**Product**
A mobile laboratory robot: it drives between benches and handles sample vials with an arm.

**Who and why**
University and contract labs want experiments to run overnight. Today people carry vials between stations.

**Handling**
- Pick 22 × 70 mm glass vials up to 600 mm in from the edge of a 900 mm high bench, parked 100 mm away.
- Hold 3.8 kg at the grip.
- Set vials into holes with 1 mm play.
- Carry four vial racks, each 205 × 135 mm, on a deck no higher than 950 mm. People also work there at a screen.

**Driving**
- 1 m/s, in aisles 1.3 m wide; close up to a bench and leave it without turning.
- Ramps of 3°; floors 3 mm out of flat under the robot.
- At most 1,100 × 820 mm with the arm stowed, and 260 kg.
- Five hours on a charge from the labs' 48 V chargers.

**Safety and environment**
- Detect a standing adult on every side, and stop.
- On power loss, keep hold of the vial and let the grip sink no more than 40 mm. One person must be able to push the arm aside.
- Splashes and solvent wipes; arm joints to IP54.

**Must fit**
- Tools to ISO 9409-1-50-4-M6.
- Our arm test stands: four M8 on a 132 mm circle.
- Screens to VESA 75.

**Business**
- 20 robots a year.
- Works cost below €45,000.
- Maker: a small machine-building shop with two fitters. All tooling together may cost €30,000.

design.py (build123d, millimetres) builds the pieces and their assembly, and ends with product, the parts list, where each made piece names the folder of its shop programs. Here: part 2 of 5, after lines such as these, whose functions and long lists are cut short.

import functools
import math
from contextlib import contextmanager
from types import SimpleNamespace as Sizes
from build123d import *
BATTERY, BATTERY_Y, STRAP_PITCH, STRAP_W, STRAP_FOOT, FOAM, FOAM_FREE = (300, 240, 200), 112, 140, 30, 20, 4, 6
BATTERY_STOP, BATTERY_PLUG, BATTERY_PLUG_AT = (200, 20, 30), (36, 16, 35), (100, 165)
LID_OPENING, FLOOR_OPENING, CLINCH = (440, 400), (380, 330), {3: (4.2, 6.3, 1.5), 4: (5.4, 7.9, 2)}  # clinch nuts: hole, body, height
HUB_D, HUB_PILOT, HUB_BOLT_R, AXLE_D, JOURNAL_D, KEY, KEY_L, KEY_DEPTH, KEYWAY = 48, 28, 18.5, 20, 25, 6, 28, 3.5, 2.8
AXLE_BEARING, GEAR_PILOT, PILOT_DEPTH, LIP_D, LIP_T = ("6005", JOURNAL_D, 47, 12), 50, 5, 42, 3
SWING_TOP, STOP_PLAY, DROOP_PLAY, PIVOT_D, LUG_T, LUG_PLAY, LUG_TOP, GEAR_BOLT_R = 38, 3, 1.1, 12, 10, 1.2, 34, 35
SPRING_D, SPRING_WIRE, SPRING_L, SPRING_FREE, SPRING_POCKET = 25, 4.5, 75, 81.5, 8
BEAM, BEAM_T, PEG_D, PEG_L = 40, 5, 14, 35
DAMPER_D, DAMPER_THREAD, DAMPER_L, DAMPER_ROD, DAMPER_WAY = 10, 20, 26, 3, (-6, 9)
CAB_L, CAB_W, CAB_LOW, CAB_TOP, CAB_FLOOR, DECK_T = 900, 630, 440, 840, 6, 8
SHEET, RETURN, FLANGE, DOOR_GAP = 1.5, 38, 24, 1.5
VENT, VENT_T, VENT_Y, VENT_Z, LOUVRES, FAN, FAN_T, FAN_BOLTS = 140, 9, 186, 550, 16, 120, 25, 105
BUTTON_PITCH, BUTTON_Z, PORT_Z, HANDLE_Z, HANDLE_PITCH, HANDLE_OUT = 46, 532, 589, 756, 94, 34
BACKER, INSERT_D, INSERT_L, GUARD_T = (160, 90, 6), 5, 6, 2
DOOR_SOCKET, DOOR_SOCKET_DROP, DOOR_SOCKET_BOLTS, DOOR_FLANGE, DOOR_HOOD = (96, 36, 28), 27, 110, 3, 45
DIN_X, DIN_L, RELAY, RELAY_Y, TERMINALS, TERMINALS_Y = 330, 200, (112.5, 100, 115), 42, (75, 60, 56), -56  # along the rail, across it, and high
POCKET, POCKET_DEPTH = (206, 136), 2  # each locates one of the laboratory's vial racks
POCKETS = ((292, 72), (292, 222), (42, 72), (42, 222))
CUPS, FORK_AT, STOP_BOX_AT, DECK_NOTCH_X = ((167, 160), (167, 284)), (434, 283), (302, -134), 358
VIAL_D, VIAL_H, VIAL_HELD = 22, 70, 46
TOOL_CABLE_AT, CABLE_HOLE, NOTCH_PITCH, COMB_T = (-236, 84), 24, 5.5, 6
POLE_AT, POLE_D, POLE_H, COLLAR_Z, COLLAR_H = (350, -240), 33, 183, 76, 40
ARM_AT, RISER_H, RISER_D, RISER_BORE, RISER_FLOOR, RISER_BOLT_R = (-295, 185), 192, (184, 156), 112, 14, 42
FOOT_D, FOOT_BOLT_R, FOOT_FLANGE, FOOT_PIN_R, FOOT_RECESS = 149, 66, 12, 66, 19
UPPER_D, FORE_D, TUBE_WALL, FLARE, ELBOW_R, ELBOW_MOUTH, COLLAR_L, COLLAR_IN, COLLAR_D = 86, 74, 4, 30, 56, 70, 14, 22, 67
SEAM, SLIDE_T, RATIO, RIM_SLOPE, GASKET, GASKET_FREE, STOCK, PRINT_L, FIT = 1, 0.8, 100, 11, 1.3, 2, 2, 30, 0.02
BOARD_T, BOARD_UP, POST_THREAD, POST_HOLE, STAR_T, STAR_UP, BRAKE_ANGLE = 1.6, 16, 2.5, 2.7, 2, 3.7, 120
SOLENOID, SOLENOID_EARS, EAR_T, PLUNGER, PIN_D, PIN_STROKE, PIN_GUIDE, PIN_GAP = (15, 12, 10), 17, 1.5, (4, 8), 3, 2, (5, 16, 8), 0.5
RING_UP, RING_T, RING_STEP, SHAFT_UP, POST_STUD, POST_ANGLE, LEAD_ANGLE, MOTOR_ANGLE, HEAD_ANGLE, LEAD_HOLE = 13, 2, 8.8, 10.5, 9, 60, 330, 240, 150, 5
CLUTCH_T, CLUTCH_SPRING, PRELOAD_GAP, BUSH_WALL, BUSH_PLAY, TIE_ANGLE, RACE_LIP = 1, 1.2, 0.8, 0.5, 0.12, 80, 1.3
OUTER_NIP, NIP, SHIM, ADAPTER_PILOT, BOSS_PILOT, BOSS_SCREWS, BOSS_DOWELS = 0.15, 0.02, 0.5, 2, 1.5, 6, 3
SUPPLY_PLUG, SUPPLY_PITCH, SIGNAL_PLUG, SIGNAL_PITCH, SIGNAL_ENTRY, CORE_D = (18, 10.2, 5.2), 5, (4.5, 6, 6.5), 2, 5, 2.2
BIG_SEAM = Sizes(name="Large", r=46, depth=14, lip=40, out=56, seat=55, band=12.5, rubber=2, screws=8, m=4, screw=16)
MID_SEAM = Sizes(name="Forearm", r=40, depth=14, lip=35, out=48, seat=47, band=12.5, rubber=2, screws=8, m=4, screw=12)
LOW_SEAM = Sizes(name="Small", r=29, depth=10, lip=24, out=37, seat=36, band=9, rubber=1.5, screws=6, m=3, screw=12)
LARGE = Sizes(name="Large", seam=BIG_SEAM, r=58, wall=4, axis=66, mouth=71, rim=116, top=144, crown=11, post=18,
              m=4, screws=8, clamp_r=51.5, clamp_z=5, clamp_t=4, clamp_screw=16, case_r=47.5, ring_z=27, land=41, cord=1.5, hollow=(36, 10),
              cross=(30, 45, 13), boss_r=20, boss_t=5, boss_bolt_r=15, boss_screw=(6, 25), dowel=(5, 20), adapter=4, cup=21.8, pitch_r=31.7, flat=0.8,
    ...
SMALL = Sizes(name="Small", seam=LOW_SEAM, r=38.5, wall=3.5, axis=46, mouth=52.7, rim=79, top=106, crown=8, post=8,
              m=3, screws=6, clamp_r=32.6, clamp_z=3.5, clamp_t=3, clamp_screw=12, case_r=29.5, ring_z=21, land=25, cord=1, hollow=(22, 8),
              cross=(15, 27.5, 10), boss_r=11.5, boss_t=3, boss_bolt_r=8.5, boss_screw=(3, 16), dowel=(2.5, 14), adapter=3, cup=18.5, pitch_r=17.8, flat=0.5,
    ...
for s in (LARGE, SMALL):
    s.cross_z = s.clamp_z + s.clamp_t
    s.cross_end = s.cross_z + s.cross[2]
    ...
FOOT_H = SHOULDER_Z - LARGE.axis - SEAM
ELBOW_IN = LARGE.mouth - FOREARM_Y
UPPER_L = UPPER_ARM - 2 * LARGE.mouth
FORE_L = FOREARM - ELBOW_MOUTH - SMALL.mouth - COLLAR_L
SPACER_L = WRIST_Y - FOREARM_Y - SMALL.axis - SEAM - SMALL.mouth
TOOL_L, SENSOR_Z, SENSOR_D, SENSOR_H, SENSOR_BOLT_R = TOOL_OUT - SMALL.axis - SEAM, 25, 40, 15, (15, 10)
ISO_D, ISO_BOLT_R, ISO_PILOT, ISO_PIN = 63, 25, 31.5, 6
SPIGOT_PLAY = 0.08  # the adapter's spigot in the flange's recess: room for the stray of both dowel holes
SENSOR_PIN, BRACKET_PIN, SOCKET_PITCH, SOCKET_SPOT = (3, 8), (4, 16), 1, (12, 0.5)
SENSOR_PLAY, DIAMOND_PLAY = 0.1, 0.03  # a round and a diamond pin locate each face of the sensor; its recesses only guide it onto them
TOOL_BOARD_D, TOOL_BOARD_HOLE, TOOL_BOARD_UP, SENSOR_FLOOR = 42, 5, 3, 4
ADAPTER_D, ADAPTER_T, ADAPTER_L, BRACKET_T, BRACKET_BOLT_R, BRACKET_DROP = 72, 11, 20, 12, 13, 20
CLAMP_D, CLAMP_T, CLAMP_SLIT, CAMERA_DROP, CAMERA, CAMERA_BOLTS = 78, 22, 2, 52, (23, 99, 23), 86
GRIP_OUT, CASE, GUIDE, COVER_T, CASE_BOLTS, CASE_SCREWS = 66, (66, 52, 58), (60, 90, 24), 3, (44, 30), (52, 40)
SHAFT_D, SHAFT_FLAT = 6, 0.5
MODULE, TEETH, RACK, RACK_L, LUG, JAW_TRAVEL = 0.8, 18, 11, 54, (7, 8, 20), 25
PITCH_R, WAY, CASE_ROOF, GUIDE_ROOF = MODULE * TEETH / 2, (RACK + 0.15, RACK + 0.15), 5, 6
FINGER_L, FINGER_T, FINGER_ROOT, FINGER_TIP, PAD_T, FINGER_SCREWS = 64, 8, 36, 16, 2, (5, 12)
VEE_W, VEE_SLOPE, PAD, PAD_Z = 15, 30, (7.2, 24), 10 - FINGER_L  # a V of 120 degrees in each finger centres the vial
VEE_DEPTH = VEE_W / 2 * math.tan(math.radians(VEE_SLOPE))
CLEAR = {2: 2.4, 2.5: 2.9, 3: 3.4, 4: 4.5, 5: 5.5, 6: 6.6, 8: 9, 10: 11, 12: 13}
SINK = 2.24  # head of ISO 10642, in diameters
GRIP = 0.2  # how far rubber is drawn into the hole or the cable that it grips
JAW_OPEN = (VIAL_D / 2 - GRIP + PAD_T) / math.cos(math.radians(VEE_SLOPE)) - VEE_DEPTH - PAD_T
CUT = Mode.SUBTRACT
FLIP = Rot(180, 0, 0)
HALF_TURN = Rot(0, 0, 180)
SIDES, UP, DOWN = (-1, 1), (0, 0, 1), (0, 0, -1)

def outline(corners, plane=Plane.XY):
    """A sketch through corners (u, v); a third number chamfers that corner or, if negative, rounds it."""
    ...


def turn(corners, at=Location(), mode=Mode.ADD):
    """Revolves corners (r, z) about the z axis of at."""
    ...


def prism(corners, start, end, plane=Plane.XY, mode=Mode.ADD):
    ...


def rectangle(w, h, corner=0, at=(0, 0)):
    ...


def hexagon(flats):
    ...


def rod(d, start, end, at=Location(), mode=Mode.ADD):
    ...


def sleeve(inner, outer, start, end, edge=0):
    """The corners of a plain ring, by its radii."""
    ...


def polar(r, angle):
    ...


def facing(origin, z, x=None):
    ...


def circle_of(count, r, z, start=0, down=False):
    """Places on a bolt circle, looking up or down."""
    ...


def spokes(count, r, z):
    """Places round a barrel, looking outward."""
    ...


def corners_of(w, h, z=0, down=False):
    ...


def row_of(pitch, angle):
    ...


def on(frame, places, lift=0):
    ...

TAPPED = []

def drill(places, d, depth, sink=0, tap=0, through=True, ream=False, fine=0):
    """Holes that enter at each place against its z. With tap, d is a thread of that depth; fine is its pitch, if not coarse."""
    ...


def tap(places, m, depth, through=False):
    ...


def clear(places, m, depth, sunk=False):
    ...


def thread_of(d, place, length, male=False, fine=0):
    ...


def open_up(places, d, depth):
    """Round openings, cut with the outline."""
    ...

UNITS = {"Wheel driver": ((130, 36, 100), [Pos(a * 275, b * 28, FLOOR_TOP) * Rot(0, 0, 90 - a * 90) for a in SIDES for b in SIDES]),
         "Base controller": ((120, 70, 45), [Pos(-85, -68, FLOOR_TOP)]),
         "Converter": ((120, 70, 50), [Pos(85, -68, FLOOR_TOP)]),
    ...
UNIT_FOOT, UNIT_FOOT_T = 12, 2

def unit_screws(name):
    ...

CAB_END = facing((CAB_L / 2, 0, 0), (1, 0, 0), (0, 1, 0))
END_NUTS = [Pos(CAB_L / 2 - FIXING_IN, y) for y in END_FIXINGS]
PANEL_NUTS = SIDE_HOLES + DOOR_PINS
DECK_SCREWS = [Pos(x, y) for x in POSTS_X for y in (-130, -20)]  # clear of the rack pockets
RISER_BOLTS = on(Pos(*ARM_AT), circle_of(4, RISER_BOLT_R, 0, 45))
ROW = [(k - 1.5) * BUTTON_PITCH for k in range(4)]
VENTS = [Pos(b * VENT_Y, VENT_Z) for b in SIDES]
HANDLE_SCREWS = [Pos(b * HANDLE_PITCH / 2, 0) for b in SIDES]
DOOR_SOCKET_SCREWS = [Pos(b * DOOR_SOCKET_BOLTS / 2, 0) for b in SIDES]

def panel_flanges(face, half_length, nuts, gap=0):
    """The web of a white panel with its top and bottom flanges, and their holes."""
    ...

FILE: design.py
def make_end_panel(switches):
    """A door: it hangs on four screws in the deck, with its lower flange over four pins; undone, it drops by its gap, tilts out by its handle, is unplugged and lifts off."""
    with BuildPart() as panel:
        panel_flanges(CAB_END, CAB_W / 2 - RETURN - DOOR_GAP, END_NUTS, DOOR_GAP)
        open_up(on(CAB_END, VENTS), FAN - 4, SHEET)
        open_up([p for vent in on(CAB_END, VENTS) for p in on(vent, corners_of(FAN_BOLTS, FAN_BOLTS))], CLEAR[4], SHEET)
        open_up(on(CAB_END * Pos(0, HANDLE_Z), HANDLE_SCREWS), CLEAR[5], SHEET)
        if switches:  # 22 mm mounting holes to IEC 60947-5-1
            open_up(on(CAB_END, [Pos(y, z) for y in ROW for z in (BUTTON_Z, PORT_Z)]), 22.4, SHEET)
    return panel.part


def make_vent():
    inner = VENT - 12
    pitch = inner / LOUVRES
    with BuildPart() as vent:
        prism(rectangle(VENT, VENT, -3), 0, VENT_T - 2)
        chamfer(vent.edges().group_by(Axis.Z)[-1], 2)
        prism(rectangle(inner, inner), 0, VENT_T, mode=CUT)
        for k in range(LOUVRES):
            y = inner / 2 - k * pitch
            prism([(y + 0.5, 0), (y - 2.5, 0), (y - 7.5, VENT_T, 0.9), (y - 4.5, VENT_T)], -inner / 2 - 1, inner / 2 + 1, Plane.YZ)
        for corner in corners_of(FAN_BOLTS, FAN_BOLTS):
            rod(11, 0, VENT_T - 1, corner)
        open_up(corners_of(FAN_BOLTS, FAN_BOLTS, INSERT_L + 1), INSERT_D, INSERT_L + 1)
    return vent.part


def make_handle():
    x, h = HANDLE_PITCH / 2, HANDLE_OUT
    half = [(x - 9, 0), (x + 9, 0), (x + 9, 9, -3), (x - 5, h, -6)]
    with BuildPart() as handle:
        prism([(x - 13, h - 8, -4)] + half + [(-c[0], *c[1:]) for c in reversed(half)] + [(13 - x, h - 8, -4)], -9.5, 9.5, Plane.XZ)
        open_up(on(Pos(0, 0, h), HANDLE_SCREWS), CLEAR[5], h)
        for a in SIDES:
            prism(rectangle(16, 11, at=(a * (x + 2.5), 0)), 6, h, mode=CUT)
    return handle.part


def make_handle_backer():  # spreads the pull over the panel, and carries the rear door's socket
    with BuildPart() as backer:
        prism(rectangle(*BACKER[:2], -8), -BACKER[2], 0)
        tap(HANDLE_SCREWS, 5, BACKER[2], through=True)
        tap(on(Pos(0, -DOOR_SOCKET_DROP), DOOR_SOCKET_SCREWS), 4, BACKER[2], through=True)
    return backer.part


FIXTURE_SCREWS = [Pos(*at) for at in CUPS] + [Pos(*FORK_AT)]
BOX_SCREWS = [Pos(STOP_BOX_AT[0] + a * 22, STOP_BOX_AT[1]) for a in SIDES]


def make_deck():
    with BuildPart() as deck:
        with BuildSketch():
            RectangleRounded(CAB_L, CAB_W, 5)
            with Locations((DECK_NOTCH_X, -CAB_W / 2)):
                RectangleRounded(22, 32, 5, mode=CUT)
            with Locations(ARM_AT, TOOL_CABLE_AT):
                Circle(CABLE_HOLE / 2, mode=CUT)
        extrude(amount=-DECK_T)
        with BuildSketch():
            with Locations(*POCKETS):
                RectangleRounded(*POCKET, 8)
        extrude(amount=-POCKET_DEPTH, mode=CUT)
        clear(PANEL_NUTS, 4, DECK_T, sunk=True)
        clear(DECK_SCREWS, 5, DECK_T, sunk=True)
        clear(RISER_BOLTS + [Pos(*POLE_AT)], 10, DECK_T)
        clear(BOX_SCREWS + [Pos(*STOP_BOX_AT)], 5, DECK_T)
        tap(FIXTURE_SCREWS, 4, DECK_T, through=True)
    return deck.part


TOOL_LANES = [Pos(3 * b, 3 * b) for b in SIDES]
NOTCH_LANES = [Pos(DECK_NOTCH_X + NOTCH_PITCH * k, 11 - CAB_W / 2) for k in (-1, 0, 1)]


def make_cable_comb():
    """Goes round the monitor's three leads by its slit once their plugs are through, and is then set into the deck's notch with silicone."""
    x, y = DECK_NOTCH_X, -CAB_W / 2
    with BuildPart() as comb:
        prism([(x - 11, y + 2), (x + 11, y + 2), (x + 11, y + 16, -5), (x - 11, y + 16, -5)], -COMB_T, 0)
        prism(rectangle(1, 11, at=(x, y + 5.5)), -COMB_T, 0, mode=CUT)
        with BuildSketch():
            with Locations(NOTCH_LANES[1]):
                SlotCenterToCenter(2 * NOTCH_PITCH, 5 - GRIP)
        extrude(amount=-COMB_T, mode=CUT)
    return comb.part


def make_vial_cup():
    with BuildPart() as cup:
        turn([(0, 0), (12, 0, 0.5), (12, 17), (15, 18), (15, 49, 0.5), (VIAL_D / 2 + 0.5, 49, 1), (VIAL_D / 2 + 0.5, 24), (6, 24), (6, 10), (0, 10)])
        clear([Pos(0, 0, 10)], 4, 10)
    return cup.part


def make_vial_fork():
    half = [(24, 0), (24, 50, 2), (7, 50, 9), (7, 10)]
    with BuildPart() as fork:
        prism(half + [(-c[0], *c[1:]) for c in reversed(half)], -6, 6, Plane.YZ)
        open_up([Pos(0, 0, 10)], CLEAR[4], 10)
    return fork.part


# ======== Arm. A seam's frame lies in the socket's mouth, with z out of the socket
def seam_screws(seam, r):
    return spokes(seam.screws, r, -seam.band / 2)


def socket_room(seam):
    """What is machined out of a socket: its bore and its mouth."""
    return [(0, -seam.depth), (seam.r, -seam.depth), (seam.r, -0.5), (seam.r + 0.5, 0), (seam.out + 6, 0), (seam.out + 6, 6), (0, 6)]


def machine_socket(seam, at):
    turn(socket_room(seam), at, CUT)
    turn(sleeve(seam.seat, seam.out + 8, -seam.band, 1), at, CUT)


def drill_socket(seam, at):
    clear(on(at, seam_screws(seam, seam.seat)), seam.m, seam.seat - seam.r + 1, sunk=True)


def tap_spigot(seam, at, bore):
    tap(on(at, seam_screws(seam, seam.r)), seam.m, seam.r - bore + 0.5, through=True)


def branch_mouth(s):
    return facing((s.mouth, 0, s.axis), (1, 0, 0), (0, 0, 1))


def rim_plane(s, lift=0):
    return Plane(Pos(0, 0, s.rim) * Rot(0, -RIM_SLOPE, 0) * Pos(0, 0, lift))


def rim_high(s):
    return s.rim + s.r * math.tan(math.radians(RIM_SLOPE))


def stocked_end(r, z, sign):
    """A cast end face with its machining stock."""
    return [(r, z + sign * STOCK), (0, z + sign * STOCK)]


def socket_core(seam, inner, start):
    """The core of a cast socket, from start inside the casting out through its mouth."""
    lip = -seam.depth - 4
    return [(0, start), (inner, start), (inner, lip - 1, -3), (seam.lip, lip), (seam.lip, STOCK - seam.depth - 0.2), (seam.r - STOCK, STOCK - seam.depth, -2.5), (seam.r - STOCK, PRINT_L), (0, PRINT_L + (seam.r - STOCK) / 30)]


@functools.cache
def housing_body(s_name):
    """The outside of a joint housing as it is cast."""
    s = {"Large": LARGE, "Small": SMALL}[s_name]
    seam, mouth = s.seam, branch_mouth(s)
    with BuildPart() as body:
        turn(stocked_end(s.r, 0, -1)[::-1] + [(s.r, rim_high(s) + 10), (0, rim_high(s) + 10)])
        turn([(0, -s.mouth), (seam.out, -s.mouth)] + stocked_end(seam.out, 0, 1), mouth * Rot(0, 0, 180))
        fillet(body.edges().filter_by(GeomType.BSPLINE), 3)
        split(bisect_by=rim_plane(s, STOCK), keep=Keep.BOTTOM)
    return body.part


@functools.cache
def housing_core(s_name):
    """The room inside a joint housing, with its three core prints."""
    s = {"Large": LARGE, "Small": SMALL}[s_name]
    inner, end = s.r - s.wall, rim_high(s) + PRINT_L
    with BuildPart() as core:
        turn(socket_core(s.seam, s.seam.out - s.wall, -s.mouth), branch_mouth(s))
        rod(2 * s.r - 1, -30, s.ring_z + 0.5, mode=CUT)
        turn([(0, -PRINT_L - (s.bore_r - STOCK) / 30), (s.bore_r - STOCK, -PRINT_L), (s.bore_r - STOCK, s.flange_z - STOCK - 0.3, -2.5), (s.case_r - STOCK, s.flange_z - STOCK),
              (s.case_r - STOCK, s.ring_z), (inner, s.ring_z + 1, -3), (inner, end), (0, end + inner / 30)])
    return core.part


def make_joint_housing(s):
    mouth = branch_mouth(s)
    with BuildPart() as housing:
        add(housing_body(s.name))
        add(housing_core(s.name), mode=CUT)
        split(bisect_by=rim_plane(s), keep=Keep.BOTTOM)
        turn([(0, -6), (s.r + 1, -6), (s.r + 1, 0), (s.bore_r, 0), (s.bore_r, s.flange_z), (s.case_r + 0.5, s.flange_z),
              (s.case_r, s.flange_z + 0.5), (s.case_r, s.ring_z + 1), (0, s.ring_z + 1)], mode=CUT)
        machine_socket(s.seam, mouth)
        drill_socket(s.seam, mouth)
        tap(circle_of(s.screws, s.clamp_r, s.flange_z, 180 / s.screws, down=True), s.m, s.clamp_screw - 2 * s.clamp_t + 1.5)
    return housing.part


def make_joint_cap(s):
    wall, low = 2.5, s.rim - s.r
    posts = circle_of(3, s.post_r, s.post_top, POST_ANGLE)
    with BuildPart() as cap:
        turn([(s.r, low), (s.r, s.top, -s.crown), (0, s.top), (0, s.top - wall), (s.r - wall, s.top - wall, wall - s.crown), (s.r - wall, low)])
        for post in posts:
            rod(8, 0, s.top - s.post_top - 1, post)
        split(bisect_by=rim_plane(s, GASKET), keep=Keep.TOP)
        open_up(on(Pos(0, 0, s.top - s.post_top), posts), CLEAR[POST_THREAD], s.top - s.post_top)
        open_up(on(Pos(0, 0, s.top - s.post_top), posts), 5.2, s.top - s.post_top - 3)
    return cap.part


def make_cap_gasket(s):
    """Closed-cell foam, drawn as cut; the cap squeezes it by a third."""
    stretch = 1 / math.cos(math.radians(RIM_SLOPE))
    with BuildPart() as gasket:
        with BuildSketch():
            Ellipse((s.r - 0.2) * stretch, s.r - 0.2)
            Ellipse((s.r - s.wall) * stretch, s.r - s.wall, mode=CUT)
        extrude(amount=GASKET_FREE)
    return gasket.part


def make_seam_band(seam):
    """Stretched over its seat; the bore is drawn as made."""
    with BuildPart() as band:
        turn(sleeve(seam.seat - seam.rubber / 4, seam.seat + seam.rubber, 0.2 - seam.band, -0.3))
    return band.part


def make_slide_ring(s):
    with BuildPart() as ring:
        turn(sleeve(s.seam.r + 0.3, s.r - 0.5, 0, SLIDE_T))
    return ring.part


def tie_screws(s, z):
    return circle_of(3, s.post_r, z, TIE_ANGLE)


def retainer_screws(s, z):
    return circle_of(3, s.retainer_bolt_r, z)


def make_drive_case(s):
    """Holds the output bearing and the circular spline; the mesh is seen, and the wave generator goes in, through its open back."""
    outer, (m, screw) = s.case_r - FIT, s.tie
    with BuildPart() as case:
        turn([(s.cross[1], s.cross_z + OUTER_NIP, 0.4), (s.bore_r - 0.2, s.cross_z + OUTER_NIP, 0.3), (s.bore_r - 0.2, s.flange_z, 0.3), (outer, s.flange_z), (outer, s.ring_z + 3),
              (outer - 0.1, s.ring_z + 4), (outer - 0.1, s.web_end, 0.3), (s.pilot_r, s.web_end, 0.5), (s.pilot_r, s.web_z), (s.spline_r + FIT, s.web_z),
              (s.spline_r + FIT, s.spline_z), (s.spline_r + 0.5, s.spline_z - 1), (s.spline_r + 0.5, s.cross_end), (s.cross[1], s.cross_end)])
        drill(circle_of(s.screws, s.clamp_r, s.cross_z, 180 / s.screws, down=True), s.m + 0.2, s.clamp_t)
        tap(circle_of(s.spline_screws, s.spline_bolt_r, s.web_z, down=True), s.m, s.web, through=True)
        tap(tie_screws(s, s.web_end), m, screw - (s.case_end - s.web_end) + 1.5)
    return case.part


def make_motor_case(s):
    """Holds the stator and the rotor's fixed bearing; its pilot enters the drive case before the wave generator meets the cup."""
    seat, pilot, nose, (m, screw) = (s.bearing[2] + FIT / 2) / 2, s.pilot_r - FIT / 2, s.web_z + 0.5, s.retainer_screw  # H6: the outer ring slides in
    with BuildPart() as case:
        turn([(seat - RACE_LIP, nose, 0.3), (pilot, nose, 0.5), (pilot, s.web_end), (s.motor_r, s.web_end, 0.3), (s.motor_r, s.case_end, 0.3), (s.stator_r + FIT, s.case_end, 0.3),
              (s.stator_r + FIT, s.stack_z), (s.stator_r - 1, s.stack_z), (s.stator_r - 1, s.floor_top), (seat, s.floor_top, 0.3), (seat, s.front_bearing_z), (seat - RACE_LIP, s.front_bearing_z)])
        drill(tie_screws(s, s.case_end), s.tie[0] + 0.2, s.case_end - s.web_end)
        tap(circle_of(3, s.post_r, s.case_end, POST_ANGLE), POST_THREAD, POST_STUD - s.shield + 2)
        tap(retainer_screws(s, s.floor_top), m, s.floor_top - nose, through=True)
    return case.part


# A cup gear thrusts its wave generator with up to 120 N (small: 40) either way: toward the cap its hub bears on the front bearing, which this ring clamps, and toward the output the shaft's collar does
def make_bearing_retainer(s):
    with BuildPart() as retainer:
        with BuildSketch():
            Circle(s.retainer[0])
            Circle(s.bearing[2] / 2 - RACE_LIP, mode=CUT)
            with Locations(*retainer_screws(s, 0)):
                Circle(s.retainer_screw[0] / 2 + 0.15, mode=CUT)
        extrude(amount=s.retainer[1])
    return retainer.part


def make_clamp_ring(s):
    with BuildPart() as ring:
        turn(sleeve(s.land + 0.1, s.bore_r - 0.2, s.clamp_z, s.cross_z, 0.3))
        drill(circle_of(s.screws, s.clamp_r, s.clamp_z, 180 / s.screws, down=True), s.m + 0.2, s.clamp_t)
    return ring.part


def seal_z(s):
    return s.clamp_z + s.clamp_t / 2 - 0.2


def boss_screws(s, z):
    return circle_of(BOSS_SCREWS, s.boss_bolt_r, z)


def boss_dowels(s, z):
    return circle_of(BOSS_DOWELS, s.boss_bolt_r, z, 180 / BOSS_SCREWS)


def adapter_r(s):
    return s.cross[0] + 0.3 * (s.cross[1] - s.cross[0])


def make_output_flange(s):
    seam, (hollow_r, hollow_depth) = s.seam, s.hollow
    face, hub, bore = -SEAM - seam.depth, s.cross[0] + FIT / 4, s.tube[1] / 2
    groove, root, shoulder = (s.cord + 0.5) / 2, s.land + 0.1 - 0.85 * s.cord, hub + 0.35 * (s.cross[1] - hub)
    with BuildPart() as flange:
        turn([(hollow_r, face, 0.5), (seam.r - FIT, face, 0.8), (seam.r - FIT, s.clamp_z - 1, 0.3), (s.land, s.clamp_z - 1), (s.land, seal_z(s) - groove),
              (root, seal_z(s) - groove), (root, seal_z(s) + groove), (s.land, seal_z(s) + groove), (s.land, s.cross_z - 0.4), (shoulder, s.cross_z - 0.4),
              (shoulder, s.cross_z), (hub, s.cross_z), (hub, s.hub_end, 0.5), (bore, s.hub_end, 0.4), (bore, s.tube_z), (s.tube[0] / 2, s.tube_z),
              (s.tube[0] / 2, face + hollow_depth, 1), (hollow_r, face + hollow_depth)])
        tap_spigot(seam, Pos(0, 0, -SEAM), hollow_r)
        (m, screw), (d, dowel), above = s.boss_screw, s.dowel, s.boss_z + s.boss_t - s.hub_end
        tap(boss_screws(s, s.hub_end), m, screw - above + 1.5)
        drill(boss_dowels(s, s.hub_end), d - FIT, dowel - above + 2, through=False, ream=True)
    return flange.part


def make_cup_adapter(s):
    """Centres the flexspline's boss on the output bearing's bore, and clamps the inner ring."""
    bore, pilot, seat, rim, thick = s.tube[1] / 2 + 0.25, s.cross[0] - FIT / 4, s.boss_r + FIT / 4, s.cross_end + SHIM - NIP, s.boss_z - s.hub_end
    with BuildPart() as adapter:
        turn([(bore, s.hub_end), (pilot, s.hub_end, 0.3), (pilot, rim), (adapter_r(s), rim), (adapter_r(s), s.boss_z), (seat + 2.5, s.boss_z),
              (seat + 2.5, s.boss_z + BOSS_PILOT), (seat, s.boss_z + BOSS_PILOT, 0.3), (seat, s.boss_z), (bore, s.boss_z)])
        clear(boss_screws(s, s.boss_z), s.boss_screw[0], thick)
        drill(boss_dowels(s, s.boss_z), s.dowel[0], thick, ream=True)
    return adapter.part


def make_cable_tube(s):
    """Carries the leads through the rotor, and the output's angle back to its encoder.

    Its foot is 0.03 tight in the flange; its journal has 0.1 of play in the pressed bush, after anodising."""
    bore, foot, journal = s.tube[0] / 2, s.tube[1] / 2 + 0.75 * FIT, (s.tube[1] - BUSH_PLAY) / 2
    seat, top = s.ring_bore / 2 - FIT, s.shield_top + RING_UP
    with BuildPart() as tube:
        turn([(bore, s.tube_z), (foot, s.tube_z, 0.3), (foot, s.hub_end), (journal, s.hub_end + 1), (journal, top - RING_T), (seat, top - RING_T), (seat, top, 0.2), (bore, top, 0.2)])
    return tube.part


def wave_span(s):
    return s.spline_z + 0.7, s.web_z - 1.3


def flat_spans(s):
    """The flats that drive the wave generator and the brake's two friction discs."""
    return (wave_span(s)[0], s.front_bearing_z + 0.2), (s.spring_z, s.shield_top + SHAFT_UP)


def flatted(r, flat):
    """A round with one flat, toward +x."""
    ends = [(r - flat, b * math.sqrt(r ** 2 - (r - flat) ** 2)) for b in SIDES]
    return Face(Wire([Edge.make_line(*ends), Edge.make_three_point_arc(ends[1], (-r, 0), ends[0])]))

def make_rotor_shaft(s):  # groove to DIN 471; its short land bears only the brake's spring, at 6 MPa
    bore, seat, journal, drum = s.tube[1] / 2 + 0.25, s.seat_r + FIT / 2, s.bearing[1] / 2 + FIT / 4, s.rotor_r - FIT
    ((start, cam_end), (_, end)), collar, clutch, bush = flat_spans(s), journal + RACE_LIP, s.clutch[0] - FIT, s.tube[1] / 2 + BUSH_WALL - FIT
    root, groove_end, step, journal_end = s.circlip[0] / 2, s.circlip_z + s.circlip[1] + 0.1, s.shield_top + RING_STEP, s.rear_bearing_end - 0.2
    with BuildPart() as shaft:
        turn([(bore, start, 0.3), (seat, start, 0.3), (seat, cam_end), (journal, cam_end, 0.3), (journal, s.front_bearing_end), (collar, s.front_bearing_end), (collar, s.stack_z - 0.6),
              (drum + 0.5, s.stack_z - 0.6), (drum + 0.5, s.stack_z), (drum, s.stack_z), (drum, s.stack_z + s.stack, 0.5), (collar, s.stack_z + s.stack),
              (collar, s.rear_bearing_z), (journal, s.rear_bearing_z), (journal, journal_end, 0.3), (clutch, journal_end), (clutch, s.circlip_z), (root, s.circlip_z),
              (root, groove_end), (clutch, groove_end), (clutch, step), (seat, step), (seat, end, 0.3), (bush, end, 0.3), (bush, end - s.bush), (bore, end - s.bush)])
        for r, (low, high) in zip((s.seat_r, s.clutch[0]), flat_spans(s)):
            prism(rectangle(2, 2 * r, at=(r - s.flat + 1, 0)), low, high, mode=CUT)
    return shaft.part


def guide_place(s):
    """In the face of the brake pin's guide that looks at the star; x points outward."""
    return Rot(0, 0, BRAKE_ANGLE) * Pos(s.star[1] + PIN_GAP, 0, s.shield_top)


def solenoid_place(s):
    return guide_place(s) * Pos(PIN_GUIDE[0], 0)


SOLENOID_SCREWS = [Pos(3, b * SOLENOID_EARS / 2) for b in SIDES]
GUIDE_SCREWS = [Pos(PIN_GUIDE[0] / 2, b * (PIN_GUIDE[1] - PIN_GUIDE[0]) / 2) for b in SIDES]
PIN_AXIS = facing((0, 0, SOLENOID[2] / 2), (1, 0, 0))


def make_pin_guide():
    """Takes the star's 80 N from the brake pin into the end shield, and stops the plunger."""
    length, width, high = PIN_GUIDE
    with BuildPart() as guide:
        prism(rectangle(length, width, at=(length / 2, 0)), 0, high)
        drill([PIN_AXIS * Pos(0, 0, length)], PIN_D, length, ream=True)
        drill(on(Pos(0, 0, high), GUIDE_SCREWS), POST_HOLE, high)
    return guide.part


def lead_place(s, z=0):
    return Pos(*polar(s.lead_r, LEAD_ANGLE), z)


def make_end_shield(s):
    seat, spigot, lip = (s.bearing[2] + FIT / 2) / 2, s.stator_r, s.rear_bearing_end + PRELOAD_GAP  # H6: the outer ring floats on a wave washer
    with BuildPart() as shield:
        turn([(seat, s.rear_bearing_z, 0.3), (seat + 2.5, s.rear_bearing_z, 0.3), (seat + 2.5, s.case_end - 1), (spigot, s.case_end - 1, 0.3), (spigot, s.case_end),
              (s.motor_r + 0.5, s.case_end), (s.motor_r + 0.5, s.shield_top, 0.3), (seat - RACE_LIP, s.shield_top, 0.3), (seat - RACE_LIP, lip), (seat, lip)])
        drill(tie_screws(s, s.shield_top), CAP_HEAD[s.tie[0]] + 0.3, s.shield + 1)
        drill(circle_of(3, s.post_r, s.shield_top, POST_ANGLE), POST_THREAD + 0.1, s.shield + 1)
        drill([lead_place(s, s.shield_top)], s.lead[2], s.shield + 1)
        tap(on(guide_place(s), GUIDE_SCREWS), POST_THREAD, s.shield + 1, through=True)
        tap(on(solenoid_place(s), SOLENOID_SCREWS), 2, s.shield + 1, through=True)
    return shield.part


# The sprung pin drops between the star's eight teeth. The star lies between two bronze discs that turn with the shaft, pressed by a wave spring:
# it slips at 1.8 N m (small: 0.3; base joint: 0.9, as it carries no weight), above what holds the loaded arm and below what the reducer bears for a moment, so a joint can also be forced round by hand
def make_brake_star(s):
    root, tip = s.star
    with BuildPart() as star:
        with BuildSketch():
            Circle(root)
            with PolarLocations(0, 4, BRAKE_ANGLE + 22.5, 180):
                RectangleRounded(2 * tip - 0.2, 4, 0.3)
            Circle(s.clutch[0] + 0.1, mode=CUT)
        extrude(amount=STAR_T)
    return star.part


def make_friction_disc(s):
    with BuildPart() as disc:
        with BuildSketch():
            Circle(s.clutch[1])
            add(flatted(s.clutch[0] + 0.1, s.flat), mode=CUT)
        extrude(amount=CLUTCH_T)
    return disc.part


def make_brake_collar(s):
    """Stands on the rear bearing's inner ring, and backs the brake's wave spring."""
    bore, neck, top = s.clutch[0] + FIT, s.bearing[1] / 2 + RACE_LIP, s.spring_z
    with BuildPart() as collar:
        turn([(bore, s.rear_bearing_end, 0.3), (neck, s.rear_bearing_end), (neck, top - 1.2), (s.clutch[1], top - 1.2), (s.clutch[1], top, 0.2), (bore, top, 0.3)])
    return collar.part


LEAD_ROW, RISER_ROW = (LEAD_ANGLE + MOTOR_ANGLE) / 2, 45
SUPPLY_PINS, SUPPLY_HOLE = [Pos(SUPPLY_PLUG[0] - 5, b * SUPPLY_PITCH / 2) for b in (1, -1)], 1.8


def board_plugs(s):
    """The sockets, all on top of a driver board; a lead enters along x, the motor's from above. Only the small board has an outlet for the tool."""
    def radial(angle, r):
        return Rot(0, 0, angle) * Pos(r, 0, BOARD_T)

    return Sizes(supply=[radial(0, s.board_flat) * HALF_TURN, radial(BRAKE_ANGLE, s.plug_r)],
                 bus=[Pos(s.board_flat - 4, 10, BOARD_T) * HALF_TURN, radial(75, s.plug_r + 4)],
                 brake=radial(150, s.board_r - 7) * HALF_TURN, motor=radial(MOTOR_ANGLE, s.stage_r), tool=[radial(42, s.plug_r + 4)] * (s is SMALL))


def reader_places(s):
    """Two heads face each other across the output's ring, so that a shift of ring or board cancels; the third reads the motor's."""
    return [Rot(0, 0, angle) * Pos(s.seat_r + out, 0) for angle, out in ((HEAD_ANGLE, 1.2), (HEAD_ANGLE + 180, 1.2), (180, 5.2))]


def make_driver_board(s):
    with BuildPart() as board:
        with BuildSketch():
            Circle(s.board_r)
            with Locations((s.board_flat + s.board_r, 0)):
                Rectangle(2 * s.board_r, 2 * s.board_r, mode=CUT)
            Circle(s.board_hole / 2, mode=CUT)
            with Locations(lead_place(s) * Pos(s.board_r / 2, 0)):
                SlotCenterToCenter(s.board_r, s.lead[2], mode=CUT)
            with PolarLocations(s.post_r, 3, POST_ANGLE):
                Circle(POST_HOLE / 2, mode=CUT)
        extrude(amount=BOARD_T)
        open_up([pin for plug in board_plugs(s).supply for pin in on(plug, SUPPLY_PINS)], SUPPLY_HOLE, BOARD_T)
        open_up(on(board_plugs(s).motor, row_of(s.motor_plug[0], 90)), s.motor_hole, BOARD_T)
    return board.part


def make_riser():
    bottom, top, bore = RISER_D[0] / 2, RISER_D[1] / 2, RISER_BORE / 2
    with BuildPart() as riser:
        turn([(0, 0), (bottom, 0), (bottom, 3), (top, RISER_H, 1), (bore, RISER_H, 1), (bore, RISER_FLOOR), (0, RISER_FLOOR)])
        drill([FLIP], CABLE_HOLE, RISER_FLOOR, sink=CABLE_HOLE + 2)
        clear(circle_of(4, RISER_BOLT_R, RISER_FLOOR, 45), 10, RISER_FLOOR)
        tap(circle_of(4, FOOT_BOLT_R, RISER_H, 45), 8, 20)
        drill(circle_of(2, FOOT_PIN_R, RISER_H), 8 - FIT, 12, through=False, ream=True)
    return riser.part


def make_arm_foot():
    """Four 8.5 holes on a 132 circle and two 8 mm dowels."""
    seam, r, h = BIG_SEAM, FOOT_D / 2, FOOT_H
    with BuildPart() as foot:
        turn([(52, 0, 1), (r, 0, 0.5), (r, FOOT_FLANGE), (seam.out + 1, h - seam.band - 4), (seam.out + 1, h - seam.band), (seam.seat, h - seam.band), (seam.seat, h),
              (seam.r, h, 0.5), (seam.r, h - seam.depth), (seam.lip, h - seam.depth), (seam.lip, h - seam.depth - 4), (52, h - seam.depth - 10)])
        open_up(circle_of(4, FOOT_BOLT_R, h, 45), FOOT_RECESS, h - FOOT_FLANGE)
        drill(circle_of(4, FOOT_BOLT_R, FOOT_FLANGE, 45), 8.5, FOOT_FLANGE)
        drill(circle_of(2, FOOT_PIN_R, 0, down=True), 8.1, 11, through=False)
        drill_socket(seam, Pos(0, 0, h))
    return foot.part


def flared_end(seam, tube_r):
    """A link tube's end from its spigot to where the plain tube begins; the mouth is z = 0."""
    return [(seam.r - FIT, -seam.depth, 0.8), (seam.r - FIT, 0.1), (seam.out, 0.1, 0.3), (seam.out, 9, -8), (tube_r, FLARE - 6, -16)]


def make_upper_tube():
    bore, end = UPPER_D / 2 - TUBE_WALL, flared_end(BIG_SEAM, UPPER_D / 2)
    half = [(bore, -BIG_SEAM.depth, 0.5)] + end
    with BuildPart() as tube:
        turn(half + [(c[0], UPPER_L - c[1], *c[2:]) for c in reversed(half)])
        for mouth in (Pos(), Pos(0, 0, UPPER_L) * FLIP):
            tap_spigot(BIG_SEAM, mouth, bore)
    return tube.part


def collar_screws(r):
    return spokes(LOW_SEAM.screws, r, COLLAR_L + COLLAR_IN / 2)


def make_forearm_tube():
    bore, r, seat_end = FORE_D / 2 - TUBE_WALL, FORE_D / 2, FORE_L - COLLAR_IN - 1
    with BuildPart() as tube:
        turn([(bore, -MID_SEAM.depth, 0.5)] + flared_end(MID_SEAM, r) + [(r, FORE_L, 0.3), (COLLAR_D / 2, FORE_L, 0.5), (COLLAR_D / 2, seat_end), (bore, seat_end - 1)])
        tap_spigot(MID_SEAM, Pos(), bore)
        clear(on(Pos(0, 0, FORE_L + COLLAR_L) * FLIP, collar_screws(r)), 3, TUBE_WALL + 1, sunk=True)
    return tube.part


def make_forearm_collar():
    seam, r, plug, bore = LOW_SEAM, FORE_D / 2, COLLAR_D / 2 - FIT, LOW_SEAM.r - 7
    with BuildPart() as collar:
        turn([(bore, -seam.depth, 0.5), (seam.r - FIT, -seam.depth, 0.8), (seam.r - FIT, 0.1), (r, 0.1, 0.3), (r, COLLAR_L, 0.3), (plug, COLLAR_L),
              (plug, COLLAR_L + COLLAR_IN, 0.8), (plug - 7, COLLAR_L + COLLAR_IN, 0.5), (plug - 7, 6), (bore, 2)])
        tap_spigot(seam, Pos(), bore)
        tap(collar_screws(plug), 3, 7.5, through=True)
    return collar.part


ELBOW_MOUTHS = (Pos(0, 0, ELBOW_IN), facing((ELBOW_MOUTH, 0, 0), (1, 0, 0), (0, 0, 1)))
ELBOW_WALL = 4


@functools.cache
def elbow_body():
    """The outside of the elbow as it is cast: a dome on the joint's barrel, and a cone toward the forearm."""
    mid = MID_SEAM
    with BuildPart() as body:
        turn([(0, -ELBOW_R), (ELBOW_R, -ELBOW_R, -ELBOW_R)] + stocked_end(ELBOW_R, ELBOW_IN, 1))
        turn([(0, 4 - ELBOW_MOUTH), (ELBOW_R - 0.6, 4 - ELBOW_MOUTH), (mid.out + 1, -mid.band)] + stocked_end(mid.out + 1, 0, 1), ELBOW_MOUTHS[1])
    return body.part


@functools.cache
def elbow_core():
    inner = ELBOW_R - ELBOW_WALL
    barrel_end = socket_core(BIG_SEAM, inner, 0)[2:]
    with BuildPart() as core:
        turn([(0, -inner), (inner, -inner, -inner)] + [(r, ELBOW_IN + z, *corner) for r, z, *corner in barrel_end])
        turn([(0, 4 - ELBOW_MOUTH), (inner - 5, 4 - ELBOW_MOUTH)] + socket_core(MID_SEAM, MID_SEAM.out - 5, 0)[2:], ELBOW_MOUTHS[1])
    return core.part


def make_elbow():
    with BuildPart() as elbow:
        add(elbow_body())
        add(elbow_core(), mode=CUT)
        for seam, mouth in zip((BIG_SEAM, MID_SEAM), ELBOW_MOUTHS):
            machine_socket(seam, mouth)
            drill_socket(seam, mouth)
    return elbow.part


def turned_socket(seam):
    """The corners of a socket in a turned piece that hangs below its mouth, from the bore outward."""
    return [(seam.r, -seam.depth), (seam.r, 0, 0.5), (seam.seat, 0), (seam.seat, -seam.band), (seam.out, -seam.band)]


def make_wrist_spacer():
    seam, bore = LOW_SEAM, LOW_SEAM.r - 7
    with BuildPart() as spacer:
        turn(turned_socket(seam) + [(seam.out, 0.1 - SPACER_L, 0.3), (seam.r - FIT, 0.1 - SPACER_L), (seam.r - FIT, -SPACER_L - seam.depth, 0.8),
                                    (bore, -SPACER_L - seam.depth, 0.5), (bore, -seam.depth)])
        drill_socket(seam, Pos())
        tap_spigot(seam, Pos(0, 0, -SPACER_L), bore)
    return spacer.part


# ======== Tool
TOOL_SOCKET = facing((LOW_SEAM.out - SOCKET_SPOT[1], 0, -16), (1, 0, 0))  # M8 x 1, IEC 61076-2-104
FLOOR_Z = SENSOR_FLOOR - SENSOR_Z
TOOL_BOARD_SCREWS, TOOL_PLUGS = circle_of(2, SENSOR_BOLT_R[0], 0, 90), [HALF_TURN * Pos(12, 0, BOARD_T), Pos(7.5, 0, BOARD_T), Pos(16, 0, BOARD_T) * HALF_TURN]


def sensor_pins(z, down=False):
    return circle_of(2, SENSOR_BOLT_R[0], z, 0, down)


def make_sensor_base():
    seam, recess = LOW_SEAM, SENSOR_D / 2 + SENSOR_PLAY
    with BuildPart() as base:
        turn(turned_socket(seam) + [(seam.out, -SENSOR_Z - 2, 1), (recess, -SENSOR_Z - 2, 0.3), (recess, -SENSOR_Z), (6, -SENSOR_Z), (6, FLOOR_Z),
                                    (seam.lip, FLOOR_Z), (seam.lip, -seam.depth)])
        drill_socket(seam, Pos())
        clear(circle_of(4, SENSOR_BOLT_R[0], FLOOR_Z, 45), 3, SENSOR_FLOOR, sunk=True)
        drill(sensor_pins(FLOOR_Z), SENSOR_PIN[0] - FIT, SENSOR_FLOOR, ream=True)
        tap(on(Pos(0, 0, FLOOR_Z), TOOL_BOARD_SCREWS), POST_THREAD, SENSOR_FLOOR, through=True)
        rod(SOCKET_SPOT[0], 0, 1, TOOL_SOCKET, CUT)
        drill([TOOL_SOCKET], 8, seam.out - seam.lip, tap=seam.out - seam.lip, fine=SOCKET_PITCH)
    return base.part


def make_tool_board():  # makes 24 V from the arm's 48 V, for the force sensor and the tool socket
    with BuildPart() as board:
        with BuildSketch():
            Circle(TOOL_BOARD_D / 2)
            Circle(TOOL_BOARD_HOLE / 2, mode=CUT)
            with Locations(*TOOL_BOARD_SCREWS):
                Circle(POST_HOLE / 2, mode=CUT)
        extrude(amount=BOARD_T)
    return board.part


def make_tool_flange():  # z = 0 is the tool face, ISO 9409-1-50-4-M6
    back, skirt, recess = SENSOR_Z + SENSOR_H - TOOL_L, SENSOR_Z + 3 - TOOL_L, SENSOR_D / 2 + SENSOR_PLAY
    with BuildPart() as flange:
        turn([(0, -6), (ISO_PILOT / 2, -6), (ISO_PILOT / 2, 0, 0.5), (ISO_D / 2, 0, 0.5), (ISO_D / 2, skirt, 0.5), (SENSOR_D / 2 + 1, skirt, 0.5),
              (SENSOR_D / 2 + 1, back - 2), (recess, back - 2, 0.3), (recess, back), (0, back)])
        drill(sensor_pins(back, True), SENSOR_PIN[0] - FIT, 4.5, through=False, ream=True)
        clear(circle_of(4, SENSOR_BOLT_R[1], -6, 45), 4, -6 - back, sunk=True)
        tap(circle_of(4, ISO_BOLT_R, 0, 45), 6, 9)
        drill([Pos(0, ISO_BOLT_R)], ISO_PIN, 8, through=False, ream=True)
    return flange.part


BRACKET_SCREWS = [Pos(*polar(BRACKET_BOLT_R, angle)) for angle in (0, 90, 180)]
BRACKET_PINS = [Pos(*polar(BRACKET_BOLT_R, angle)) for angle in (45, 135)]
RIM_SCREWS = spokes(8, ADAPTER_D / 2, 5)  # they keep the rim's holes for accessories clean


def make_tool_adapter():
    spigot = (ISO_PILOT - SPIGOT_PLAY) / 2
    with BuildPart() as adapter:
        turn([(0, -4), (spigot, -4, 0.5), (spigot, 0), (ADAPTER_D / 2, 0, 1), (ADAPTER_D / 2, ADAPTER_T, 2), (19, ADAPTER_T), (19, ADAPTER_L, 0.5), (0, ADAPTER_L)])
        clear(circle_of(4, ISO_BOLT_R, ADAPTER_T, 45), 6, ADAPTER_T)
        drill([Pos(0, ISO_BOLT_R, ADAPTER_T)], ISO_PIN - FIT, ADAPTER_T, ream=True)
        tap(on(Pos(0, 0, ADAPTER_L), BRACKET_SCREWS), 5, 11)
        tap(RIM_SCREWS, 3, 7)
        drill(on(Pos(0, 0, ADAPTER_L), BRACKET_PINS), BRACKET_PIN[0] - FIT, BRACKET_PIN[1] / 2 + 1, through=False, ream=True)
    return adapter.part


GRIPPER_TOP = facing((0, -BRACKET_DROP, GRIP_OUT), (0, 1, 0), (0, 0, 1))


def make_gripper_bracket():
    """In the tool's frame: z out of the flange, y up."""
    near, far, low = ADAPTER_L, GRIP_OUT + CASE[0] / 2, -BRACKET_DROP
    with BuildPart() as bracket:
        prism([(low, near), (24, near), (24, near + BRACKET_T), (low + BRACKET_T, near + BRACKET_T), (low + BRACKET_T, far), (low, far)], -CASE[1] / 2, CASE[1] / 2, Plane.YZ)
        chamfer(bracket.edges().filter_by(Axis.Y).group_by(Axis.Z)[-1], 3)
        clear(on(Pos(0, 0, near + BRACKET_T), BRACKET_SCREWS), 5, BRACKET_T)
        drill(on(Pos(0, 0, near + BRACKET_T), BRACKET_PINS), BRACKET_PIN[0] + FIT, BRACKET_T, ream=True)
        clear(on(GRIPPER_TOP, corners_of(*CASE_BOLTS, BRACKET_T)), 4, BRACKET_T, sunk=True)
    return bracket.part


CLAMP_SCREW = facing((9, CLAMP_D / 2 + 6, CLAMP_T / 2), (1, 0, 0))
CAMERA_SCREWS = [facing((b * CAMERA_BOLTS / 2, 6 - CAMERA_DROP, CLAMP_T / 2), (0, 1, 0)) for b in SIDES]


def make_camera_clamp():
    """A slit collar on the tool flange, with a foot for the camera."""
    with BuildPart() as clamp:
        with BuildSketch() as shape:
            Circle(CLAMP_D / 2)
            add(outline(rectangle(18, 20, -2, (0, CLAMP_D / 2 + 1))))
            add(outline(rectangle(30, 18, at=(0, 9 - CAMERA_DROP))))
            add(outline(rectangle(CAMERA_BOLTS + 12, 6, at=(0, 3 - CAMERA_DROP))))
            fillet([v for v in shape.vertices() if abs(Vector(v).length - CLAMP_D / 2) < 0.01 and abs(v.Y) > 1 or abs(v.X) < 16 and abs(v.Y - 6 + CAMERA_DROP) < 0.01], 3.5)
            Circle(ISO_D / 2 + FIT, mode=CUT)
            add(outline(rectangle(CLAMP_SLIT, CLAMP_D / 2, at=(0, CLAMP_D / 2))), mode=CUT)
        extrude(amount=CLAMP_T)
        clear([CLAMP_SCREW], 4, 9)
        tap([CLAMP_SCREW * Pos(0, 0, -10)], 4, 8, through=True)
        clear(CAMERA_SCREWS, 3, 6)
    return clamp.part


# The gripper's frame lies in the top of its case: x outward, y the way the fingers move, z up
GUIDE_TOP, GUIDE_LOW = -CASE[2], -CASE[2] - GUIDE[2]
RACK_BACK = PITCH_R + RACK - MODULE
LUG_X, LUG_Y = RACK_BACK - LUG[0] / 2, PAD_T + FINGER_T
LID, LID_SCREW = (50, 46, 2), (42, 38)
LID_FACE = facing((0, -CASE[1] / 2, -CASE[2] / 2), (0, -1, 0), (1, 0, 0))
GLAND_FACE = facing((-CASE[0] / 2, 14, -38), (-1, 0, 0))
MOTOR_SCREWS = [Pos(0, b * 11.5, GUIDE_TOP - GUIDE_ROOF) * FLIP for b in SIDES]


def make_gripper_case():
    with BuildPart() as case:
        prism(rectangle(*CASE[:2], 3), GUIDE_TOP, 0)
        prism(rectangle(36, 40, -9), GUIDE_TOP, -CASE_ROOF, mode=CUT)
        tap(corners_of(*CASE_BOLTS), 4, 10)
        tap(corners_of(*CASE_SCREWS, GUIDE_TOP, down=True), 3, 9)
        tap(on(LID_FACE, corners_of(*LID_SCREW)), 2, 4)
        drill([LID_FACE * Pos(4, 15)], 3.2, 6)
        drill([GLAND_FACE], LEAD_HOLE, 18)
    return case.part


def make_gripper_lid():
    with BuildPart() as lid:
        prism(rectangle(*LID[:2], -3), 0, LID[2])
        open_up(corners_of(*LID_SCREW, LID[2]), CLEAR[2], LID[2])
        open_up([Pos(4, 15, LID[2])], 3.1, LID[2])
    return lid.part


def make_jaw_guide():
    with BuildPart() as guide:
        prism(rectangle(*GUIDE[:2], 3), GUIDE_LOW, GUIDE_TOP)
        for a in SIDES:
            prism(rectangle(WAY[0], GUIDE[1], at=(a * (RACK_BACK - RACK / 2), 0)), GUIDE_LOW, GUIDE_LOW + WAY[1], mode=CUT)
        prism(rectangle(18, 32, -4), GUIDE_LOW, GUIDE_TOP - GUIDE_ROOF, mode=CUT)
        drill([Pos(0, 0, GUIDE_TOP)], 14, GUIDE_ROOF, ream=True)
        clear(MOTOR_SCREWS, 3, GUIDE_ROOF)
        clear(corners_of(*CASE_SCREWS, GUIDE_TOP), 3, GUIDE[2])
    return guide.part


def make_jaw_cover():
    """The ends of its two slots stop the jaws."""
    with BuildPart() as cover:
        prism(rectangle(GUIDE[0], GUIDE[1] + 4, 3), -COVER_T, 0)
        for a in SIDES:
            prism(rectangle(LUG[0] + 0.6, LUG[1] + JAW_TRAVEL, at=(a * LUG_X, a * (LUG_Y + (LUG[1] + JAW_TRAVEL) / 2))), -COVER_T, 0, mode=CUT)
        open_up(corners_of(*CASE_SCREWS), CLEAR[3], COVER_T)
    return cover.part


def finger_screws(y):
    return [facing((LUG_X, y, -COVER_T - z), (0, 1, 0)) for z in FINGER_SCREWS]


RACK_PITCH, BACKLASH = math.pi * MODULE, 0.06
RACK_GAPS = [(k + 0.5) * RACK_PITCH - JAW_OPEN for k in range(-9, 9)]


def make_jaw():
    """A rack with a lug for its finger, drawn with the gripper shut."""
    flank, end = math.tan(math.radians(20)) * MODULE, LUG_Y + LUG[1]
    with BuildPart() as jaw:
        prism(rectangle(RACK, RACK_L, at=(RACK_BACK - RACK / 2, end - RACK_L / 2)), 0, RACK)
        prism(rectangle(*LUG[:2], at=(LUG_X, end - LUG[1] / 2)), -LUG[2], 0)
        for y in RACK_GAPS:
            half = RACK_PITCH / 4 + BACKLASH / 2
            prism([(PITCH_R - MODULE, y - half - flank), (PITCH_R + 1.25 * MODULE, y - half + 1.25 * flank),
                   (PITCH_R + 1.25 * MODULE, y + half - 1.25 * flank), (PITCH_R - MODULE, y + half + flank)], 0, RACK, mode=CUT)
        clear(finger_screws(end), 3, LUG[1])
    return jaw.part


def make_pinion():  # involute teeth; its bore takes the motor's flatted shaft
    base, root, tip = PITCH_R * math.cos(math.radians(20)), PITCH_R - 1.25 * MODULE, PITCH_R + MODULE

    def half_angle(r):
        pressure = math.acos(min(base / r, 1))
        return math.degrees(math.pi / 2 / TEETH - BACKLASH / 2 / PITCH_R + math.tan(math.radians(20)) - math.radians(20) - math.tan(pressure) + pressure)

    radii = (root, base, (base + PITCH_R) / 2, PITCH_R, (PITCH_R + tip) / 2, tip)
    tooth = [(r, -half_angle(r)) for r in radii] + [(r, half_angle(r)) for r in reversed(radii)]
    with BuildPart() as pinion:
        prism([polar(r, angle + 360 * (k + 0.5) / TEETH) for k in range(TEETH) for r, angle in tooth], 0, RACK - 1)
        extrude(flatted(SHAFT_D / 2 + FIT, SHAFT_FLAT), RACK - 1, dir=UP, mode=CUT)
    return pinion.part


def make_finger():
    top, half = -COVER_T - 0.5, [(FINGER_ROOT / 2, 0), (FINGER_ROOT / 2, -18, -3), (FINGER_TIP / 2, -30, -5), (FINGER_TIP / 2, -FINGER_L, -2)]
    shape = [(c[0], top + c[1], *c[2:]) for c in half]
    with BuildPart() as finger:
        prism(shape + [(-c[0], *c[1:]) for c in reversed(shape)], -LUG_Y, -PAD_T, Plane.XZ)
        prism([(-VEE_W / 2, PAD_T), (VEE_W / 2, PAD_T), (0, PAD_T + VEE_DEPTH)], top - FINGER_L, top, mode=CUT)
        tap(finger_screws(LUG_Y), 3, FINGER_T, through=True)
    return finger.part


PADS = [Pos(0, PAD_T + VEE_DEPTH, PAD_Z) * Rot(0, 0, -a * VEE_SLOPE) * facing((a * (PAD[0] / 2 + 1.4), 0, 0), (0, -1, 0), (1, 0, 0)) for a in SIDES]


def make_finger_pad():
    with BuildPart() as pad:
        prism(rectangle(*PAD, -1), 0, PAD_T)
    return pad.part


# ======== Bought parts, drawn to their outer sizes
KEY_FLATS = {2: 1.5, 2.5: 2, 3: 2.5, 4: 3, 5: 4, 6: 5, 8: 6, 10: 8, 12: 10}
CAP_HEAD = {2: 3.8, 2.5: 4.5, 3: 5.5, 4: 7, 5: 8.5, 6: 10, 8: 13, 10: 16, 12: 18}


def make_screw(standard, m, length):
    r, tip = m / 2, [(0, -length), (m / 2, -length, 0.12 * m)]
    heads = {"ISO4762": [(r, 0), (CAP_HEAD.get(m, 0) / 2, 0), (CAP_HEAD.get(m, 0) / 2, m, 0.1 * m), (0, m)],
             "ISO10642": [(r, r - SINK * r), (SINK * r, 0), (0, 0)],
             "ISO7380": [(r, 0), (1.9 * r, 0), (1.9 * r, 0.08 * m), (1.5 * r, 0.35 * m), (0.8 * r, 0.55 * m), (0, 0.55 * m)]}
    top = heads[standard][-1][1]
    with BuildPart() as screw:
        turn(tip + heads[standard])
        prism(hexagon(KEY_FLATS[m] if standard == "ISO4762" else 0.62 * m), top - 0.35 * m, top, mode=CUT)
    return screw.part


def make_ring(inner, outer, start, end, edge=0):
    """A bearing ring, washer, circlip or magnet ring, by its diameters."""
    with BuildPart() as ring:
        turn(sleeve(inner / 2, outer / 2, start, end, edge))
    return ring.part


def make_race(seat, race, width):
    """A ring of a ball bearing, by the diameters of its seat and its race; the row of balls is a bead on the inner ring."""
    middle, bead = width / 2, width / 6
    with BuildPart() as ring:
        turn([(seat / 2, 0, 0.2), (race / 2, 0), (race / 2, middle - bead), (race / 2 + bead, middle), (race / 2, middle + bead), (race / 2, width), (seat / 2, width, 0.2)])
    return ring.part


def make_nut(m, flats, high):
    with BuildPart() as nut:
        prism(hexagon(flats), 0, high)
        tap([Pos(0, 0, high)], m, high, through=True)
    return nut.part


def make_clinch_nut(m):
    hole, body, high = CLINCH[m]
    with BuildPart() as nut:
        turn([(m / 2, -0.9), (hole / 2, -0.9), (hole / 2, 0), (body / 2, 0), (body / 2, high), (m / 2, high)])
    return nut.part


def make_dowel(d, length):
    with BuildPart() as dowel:
        turn([(0, 0), (d / 2, 0, d / 10), (d / 2, length, d / 10), (0, length)])
    return dowel.part


def make_diamond_pin(d, length):
    """Its head, the lower half, is relieved along x: it bears across the line to its round partner, and lets their distance stray by 0.05."""
    r, head, land = d / 2, (d - DIAMOND_PLAY) / 2, d / 6
    edge = math.sqrt(head ** 2 - land ** 2)
    with BuildPart() as pin:
        turn([(0, 0), (head, 0, d / 10), (head, length / 2), (r, length / 2), (r, length, d / 10), (0, length)])
        for a in SIDES:
            prism([(a * land, -edge), (a * 0.8 * r, 0), (a * land, edge), (a * d, d), (a * d, -d)], 0, length / 2, mode=CUT)
    return pin.part


def make_key():
    with BuildPart() as key:
        with BuildSketch():
            SlotOverall(KEY_L, KEY)
        extrude(amount=KEY)
    return key.part


def make_o_ring(s):
    with BuildPart() as ring:
        Torus(s.land + 0.1 - 0.425 * s.cord, s.cord / 2)
    return ring.part


def make_standoff(length, stud):
    with BuildPart() as standoff:
        prism(hexagon(4.5), 0, length)
        rod(POST_THREAD, -stud, 0)
        drill([Pos(0, 0, length)], POST_THREAD, 6.5, tap=6, through=False)
        TAPPED.append(thread_of(POST_THREAD, Pos(), stud, male=True))
    return standoff.part


def make_bush():
    with BuildPart() as bush:
        turn([(PIVOT_D / 2, -11), (PIVOT_D / 2 + 1 + FIT, -11), (PIVOT_D / 2 + 1 + FIT, 0), (10, 0), (10, 1), (PIVOT_D / 2, 1)])
    return bush.part


SHOULDER_L, SHOULDER_THREAD = 55, 16.4


def make_shoulder_screw():
    with BuildPart() as screw:
        turn([(0, -SHOULDER_THREAD), (5, -SHOULDER_THREAD, 1), (5, 0), (PIVOT_D / 2 - FIT, 0), (PIVOT_D / 2 - FIT, SHOULDER_L), (9, SHOULDER_L), (9, SHOULDER_L + 9, 0.8), (0, SHOULDER_L + 9)])
        prism(hexagon(6), SHOULDER_L + 4, SHOULDER_L + 9, mode=CUT)
        TAPPED.append(thread_of(10, Pos(), SHOULDER_THREAD, male=True))
    return screw.part


DAMPER_NECK = SPRING_L - PEG_L  # above the spring's lower seat
PISTON_Z, PISTON_T = DAMPER_NECK - DAMPER_L + 2 - DAMPER_WAY[0], 3


def make_damper():
    r, low, start, end = DAMPER_D / 2, DAMPER_NECK - DAMPER_L, PISTON_Z + DAMPER_WAY[0], PISTON_Z + PISTON_T + DAMPER_WAY[1]
    with BuildPart() as damper:
        turn([(0, low), (r + 0.5, low, 0.5), (r + 0.5, DAMPER_NECK), (r, DAMPER_NECK), (r, DAMPER_NECK + DAMPER_THREAD, 0.5), (0, DAMPER_NECK + DAMPER_THREAD)])
        prism(hexagon(12), DAMPER_NECK - 5, DAMPER_NECK)
        rod(DAMPER_ROD + 0.06, low, start, mode=CUT)
        rod(DAMPER_D - 2, start, end, mode=CUT)
        TAPPED.append(thread_of(DAMPER_D, Pos(0, 0, DAMPER_NECK + DAMPER_THREAD), DAMPER_THREAD, male=True, fine=1))
    return damper.part


def make_damper_rod():
    r, piston = DAMPER_ROD / 2, DAMPER_D / 2 - 1.03
    with BuildPart() as stem:
        turn([(0, 0), (3, 0, -2), (3, 4), (r, 4), (r, PISTON_Z), (piston, PISTON_Z), (piston, PISTON_Z + PISTON_T), (0, PISTON_Z + PISTON_T)])
    return stem.part


GEAR, GEAR_L, SERVO, SERVO_TOP = 60, 76, 58, 196


def make_gear_motor():
    """Its flange is z = 0; the servo stands along y."""
    with BuildPart() as motor:
        prism(rectangle(GEAR, GEAR, 4), -GEAR_L, 0)
        turn(sleeve(LIP_D / 2, GEAR_PILOT / 2 - FIT, 0, PILOT_DEPTH - 0.1))
        rod(30.2, -46, 0, mode=CUT)
        upright = facing((0, 0, -GEAR_L / 2 - 4), (0, 1, 0), (1, 0, 0))
        rod(SERVO - 2, GEAR / 2, 62, upright)
        prism(rectangle(SERVO, SERVO, 7), 62, SERVO_TOP - 24, Plane(upright))
        rod(SERVO - 4, SERVO_TOP - 24, SERVO_TOP, upright)
        tap(circle_of(4, GEAR_BOLT_R, 0, 45), 5, 10)
    return motor.part


def make_gear_output():
    with BuildPart() as output:
        turn(sleeve(AXLE_D / 2, 15, -45.9, 0))
        prism(rectangle(AXLE_D / 2 + KEYWAY, KEY, at=(AXLE_D / 4 + KEYWAY / 2, 0)), -46, 0, mode=CUT)
    return output.part


def make_unit(name):
    """A cased unit on two feet, with cooling ribs and a terminal strip."""
    (length, width, high), places = UNITS[name]
    with BuildPart() as unit:
        prism(rectangle(length, width, -3), 0, high - 8)
        prism(rectangle(length + 2 * UNIT_FOOT, width - 6, -2), 0, UNIT_FOOT_T)
        prism(rectangle(length * 0.8, width * 0.3, at=(0, -width / 4)), high - 8, high)
        for k in range(5):
            prism(rectangle(length * 0.05, width * 0.35, at=((k - 2) * length * 0.16, width / 4)), high - 8, high - 3)
        open_up(on(places[0].inverse(), unit_screws(name)[:len(unit_screws(name)) // len(places)], UNIT_FOOT_T), CLEAR[4], UNIT_FOOT_T)
    return unit.part

BATTERY_FRONT = facing((0, BATTERY[1] / 2, 0), (0, 1, 0), (-1, 0, 0))
BATTERY_SOCKET = BATTERY_FRONT * Pos(-BATTERY_PLUG_AT[0], BATTERY_PLUG_AT[1])


def make_battery():
    """A recessed grip and the socket face the hatch."""
    with BuildPart() as battery:
        prism(rectangle(*BATTERY[:2], -8), 0, BATTERY[2])
        prism(rectangle(110, 30, -12, (0, BATTERY_PLUG_AT[1])), -25, 0, Plane(BATTERY_FRONT), CUT)
    return battery.part


def make_din_rail():  # EN 60715, 35 x 7.5
    with BuildPart() as rail:
        half = [(13.5, 0), (13.5, 6.5), (17.5, 6.5), (17.5, 7.5), (12.5, 7.5), (12.5, 1)]
        prism(half + [(-x, z) for x, z in reversed(half)], -DIN_L / 2, DIN_L / 2, Plane.XZ)
        open_up([Pos(0, b * (DIN_L / 2 - 10), 1) for b in SIDES], CLEAR[4], 1)
    return rail.part


def make_din_unit(width, across, high):
    with BuildPart() as unit:
        half = [(15, 4.5), (across / 2, 4.5), (across / 2, high - 14), (across / 2 - 8, high - 14), (across / 2 - 8, high)]
        claw = [(17.5, 7.5), (17.5, 6.5), (15, 6.5)]
        prism(claw + half + [(-x, z) for x, z in reversed(claw + half)], -width / 2, width / 2, Plane.XZ)
    return unit.part


def make_door_socket():
    """The door's leads enter it from below, at +y."""
    length, width, high = DOOR_SOCKET
    with BuildPart() as socket:
        prism(rectangle(DOOR_SOCKET_BOLTS + 14, width, -3), 0, DOOR_FLANGE)
        prism(rectangle(length, width, -3), DOOR_FLANGE, high)
        open_up(on(Pos(0, 0, DOOR_FLANGE), DOOR_SOCKET_SCREWS), CLEAR[4], DOOR_FLANGE)
    return socket.part


def make_door_plug():
    length, width, high = DOOR_SOCKET
    with BuildPart() as hood:
        prism(rectangle(length, width, -3), high, high + DOOR_HOOD)
        chamfer(hood.edges().group_by(Axis.Z)[-1], 2)
        for a in SIDES:  # its latches
            prism(rectangle(3, width / 2, at=(a * (length + 3) / 2, 0)), high - 10, high + 15)
    return hood.part
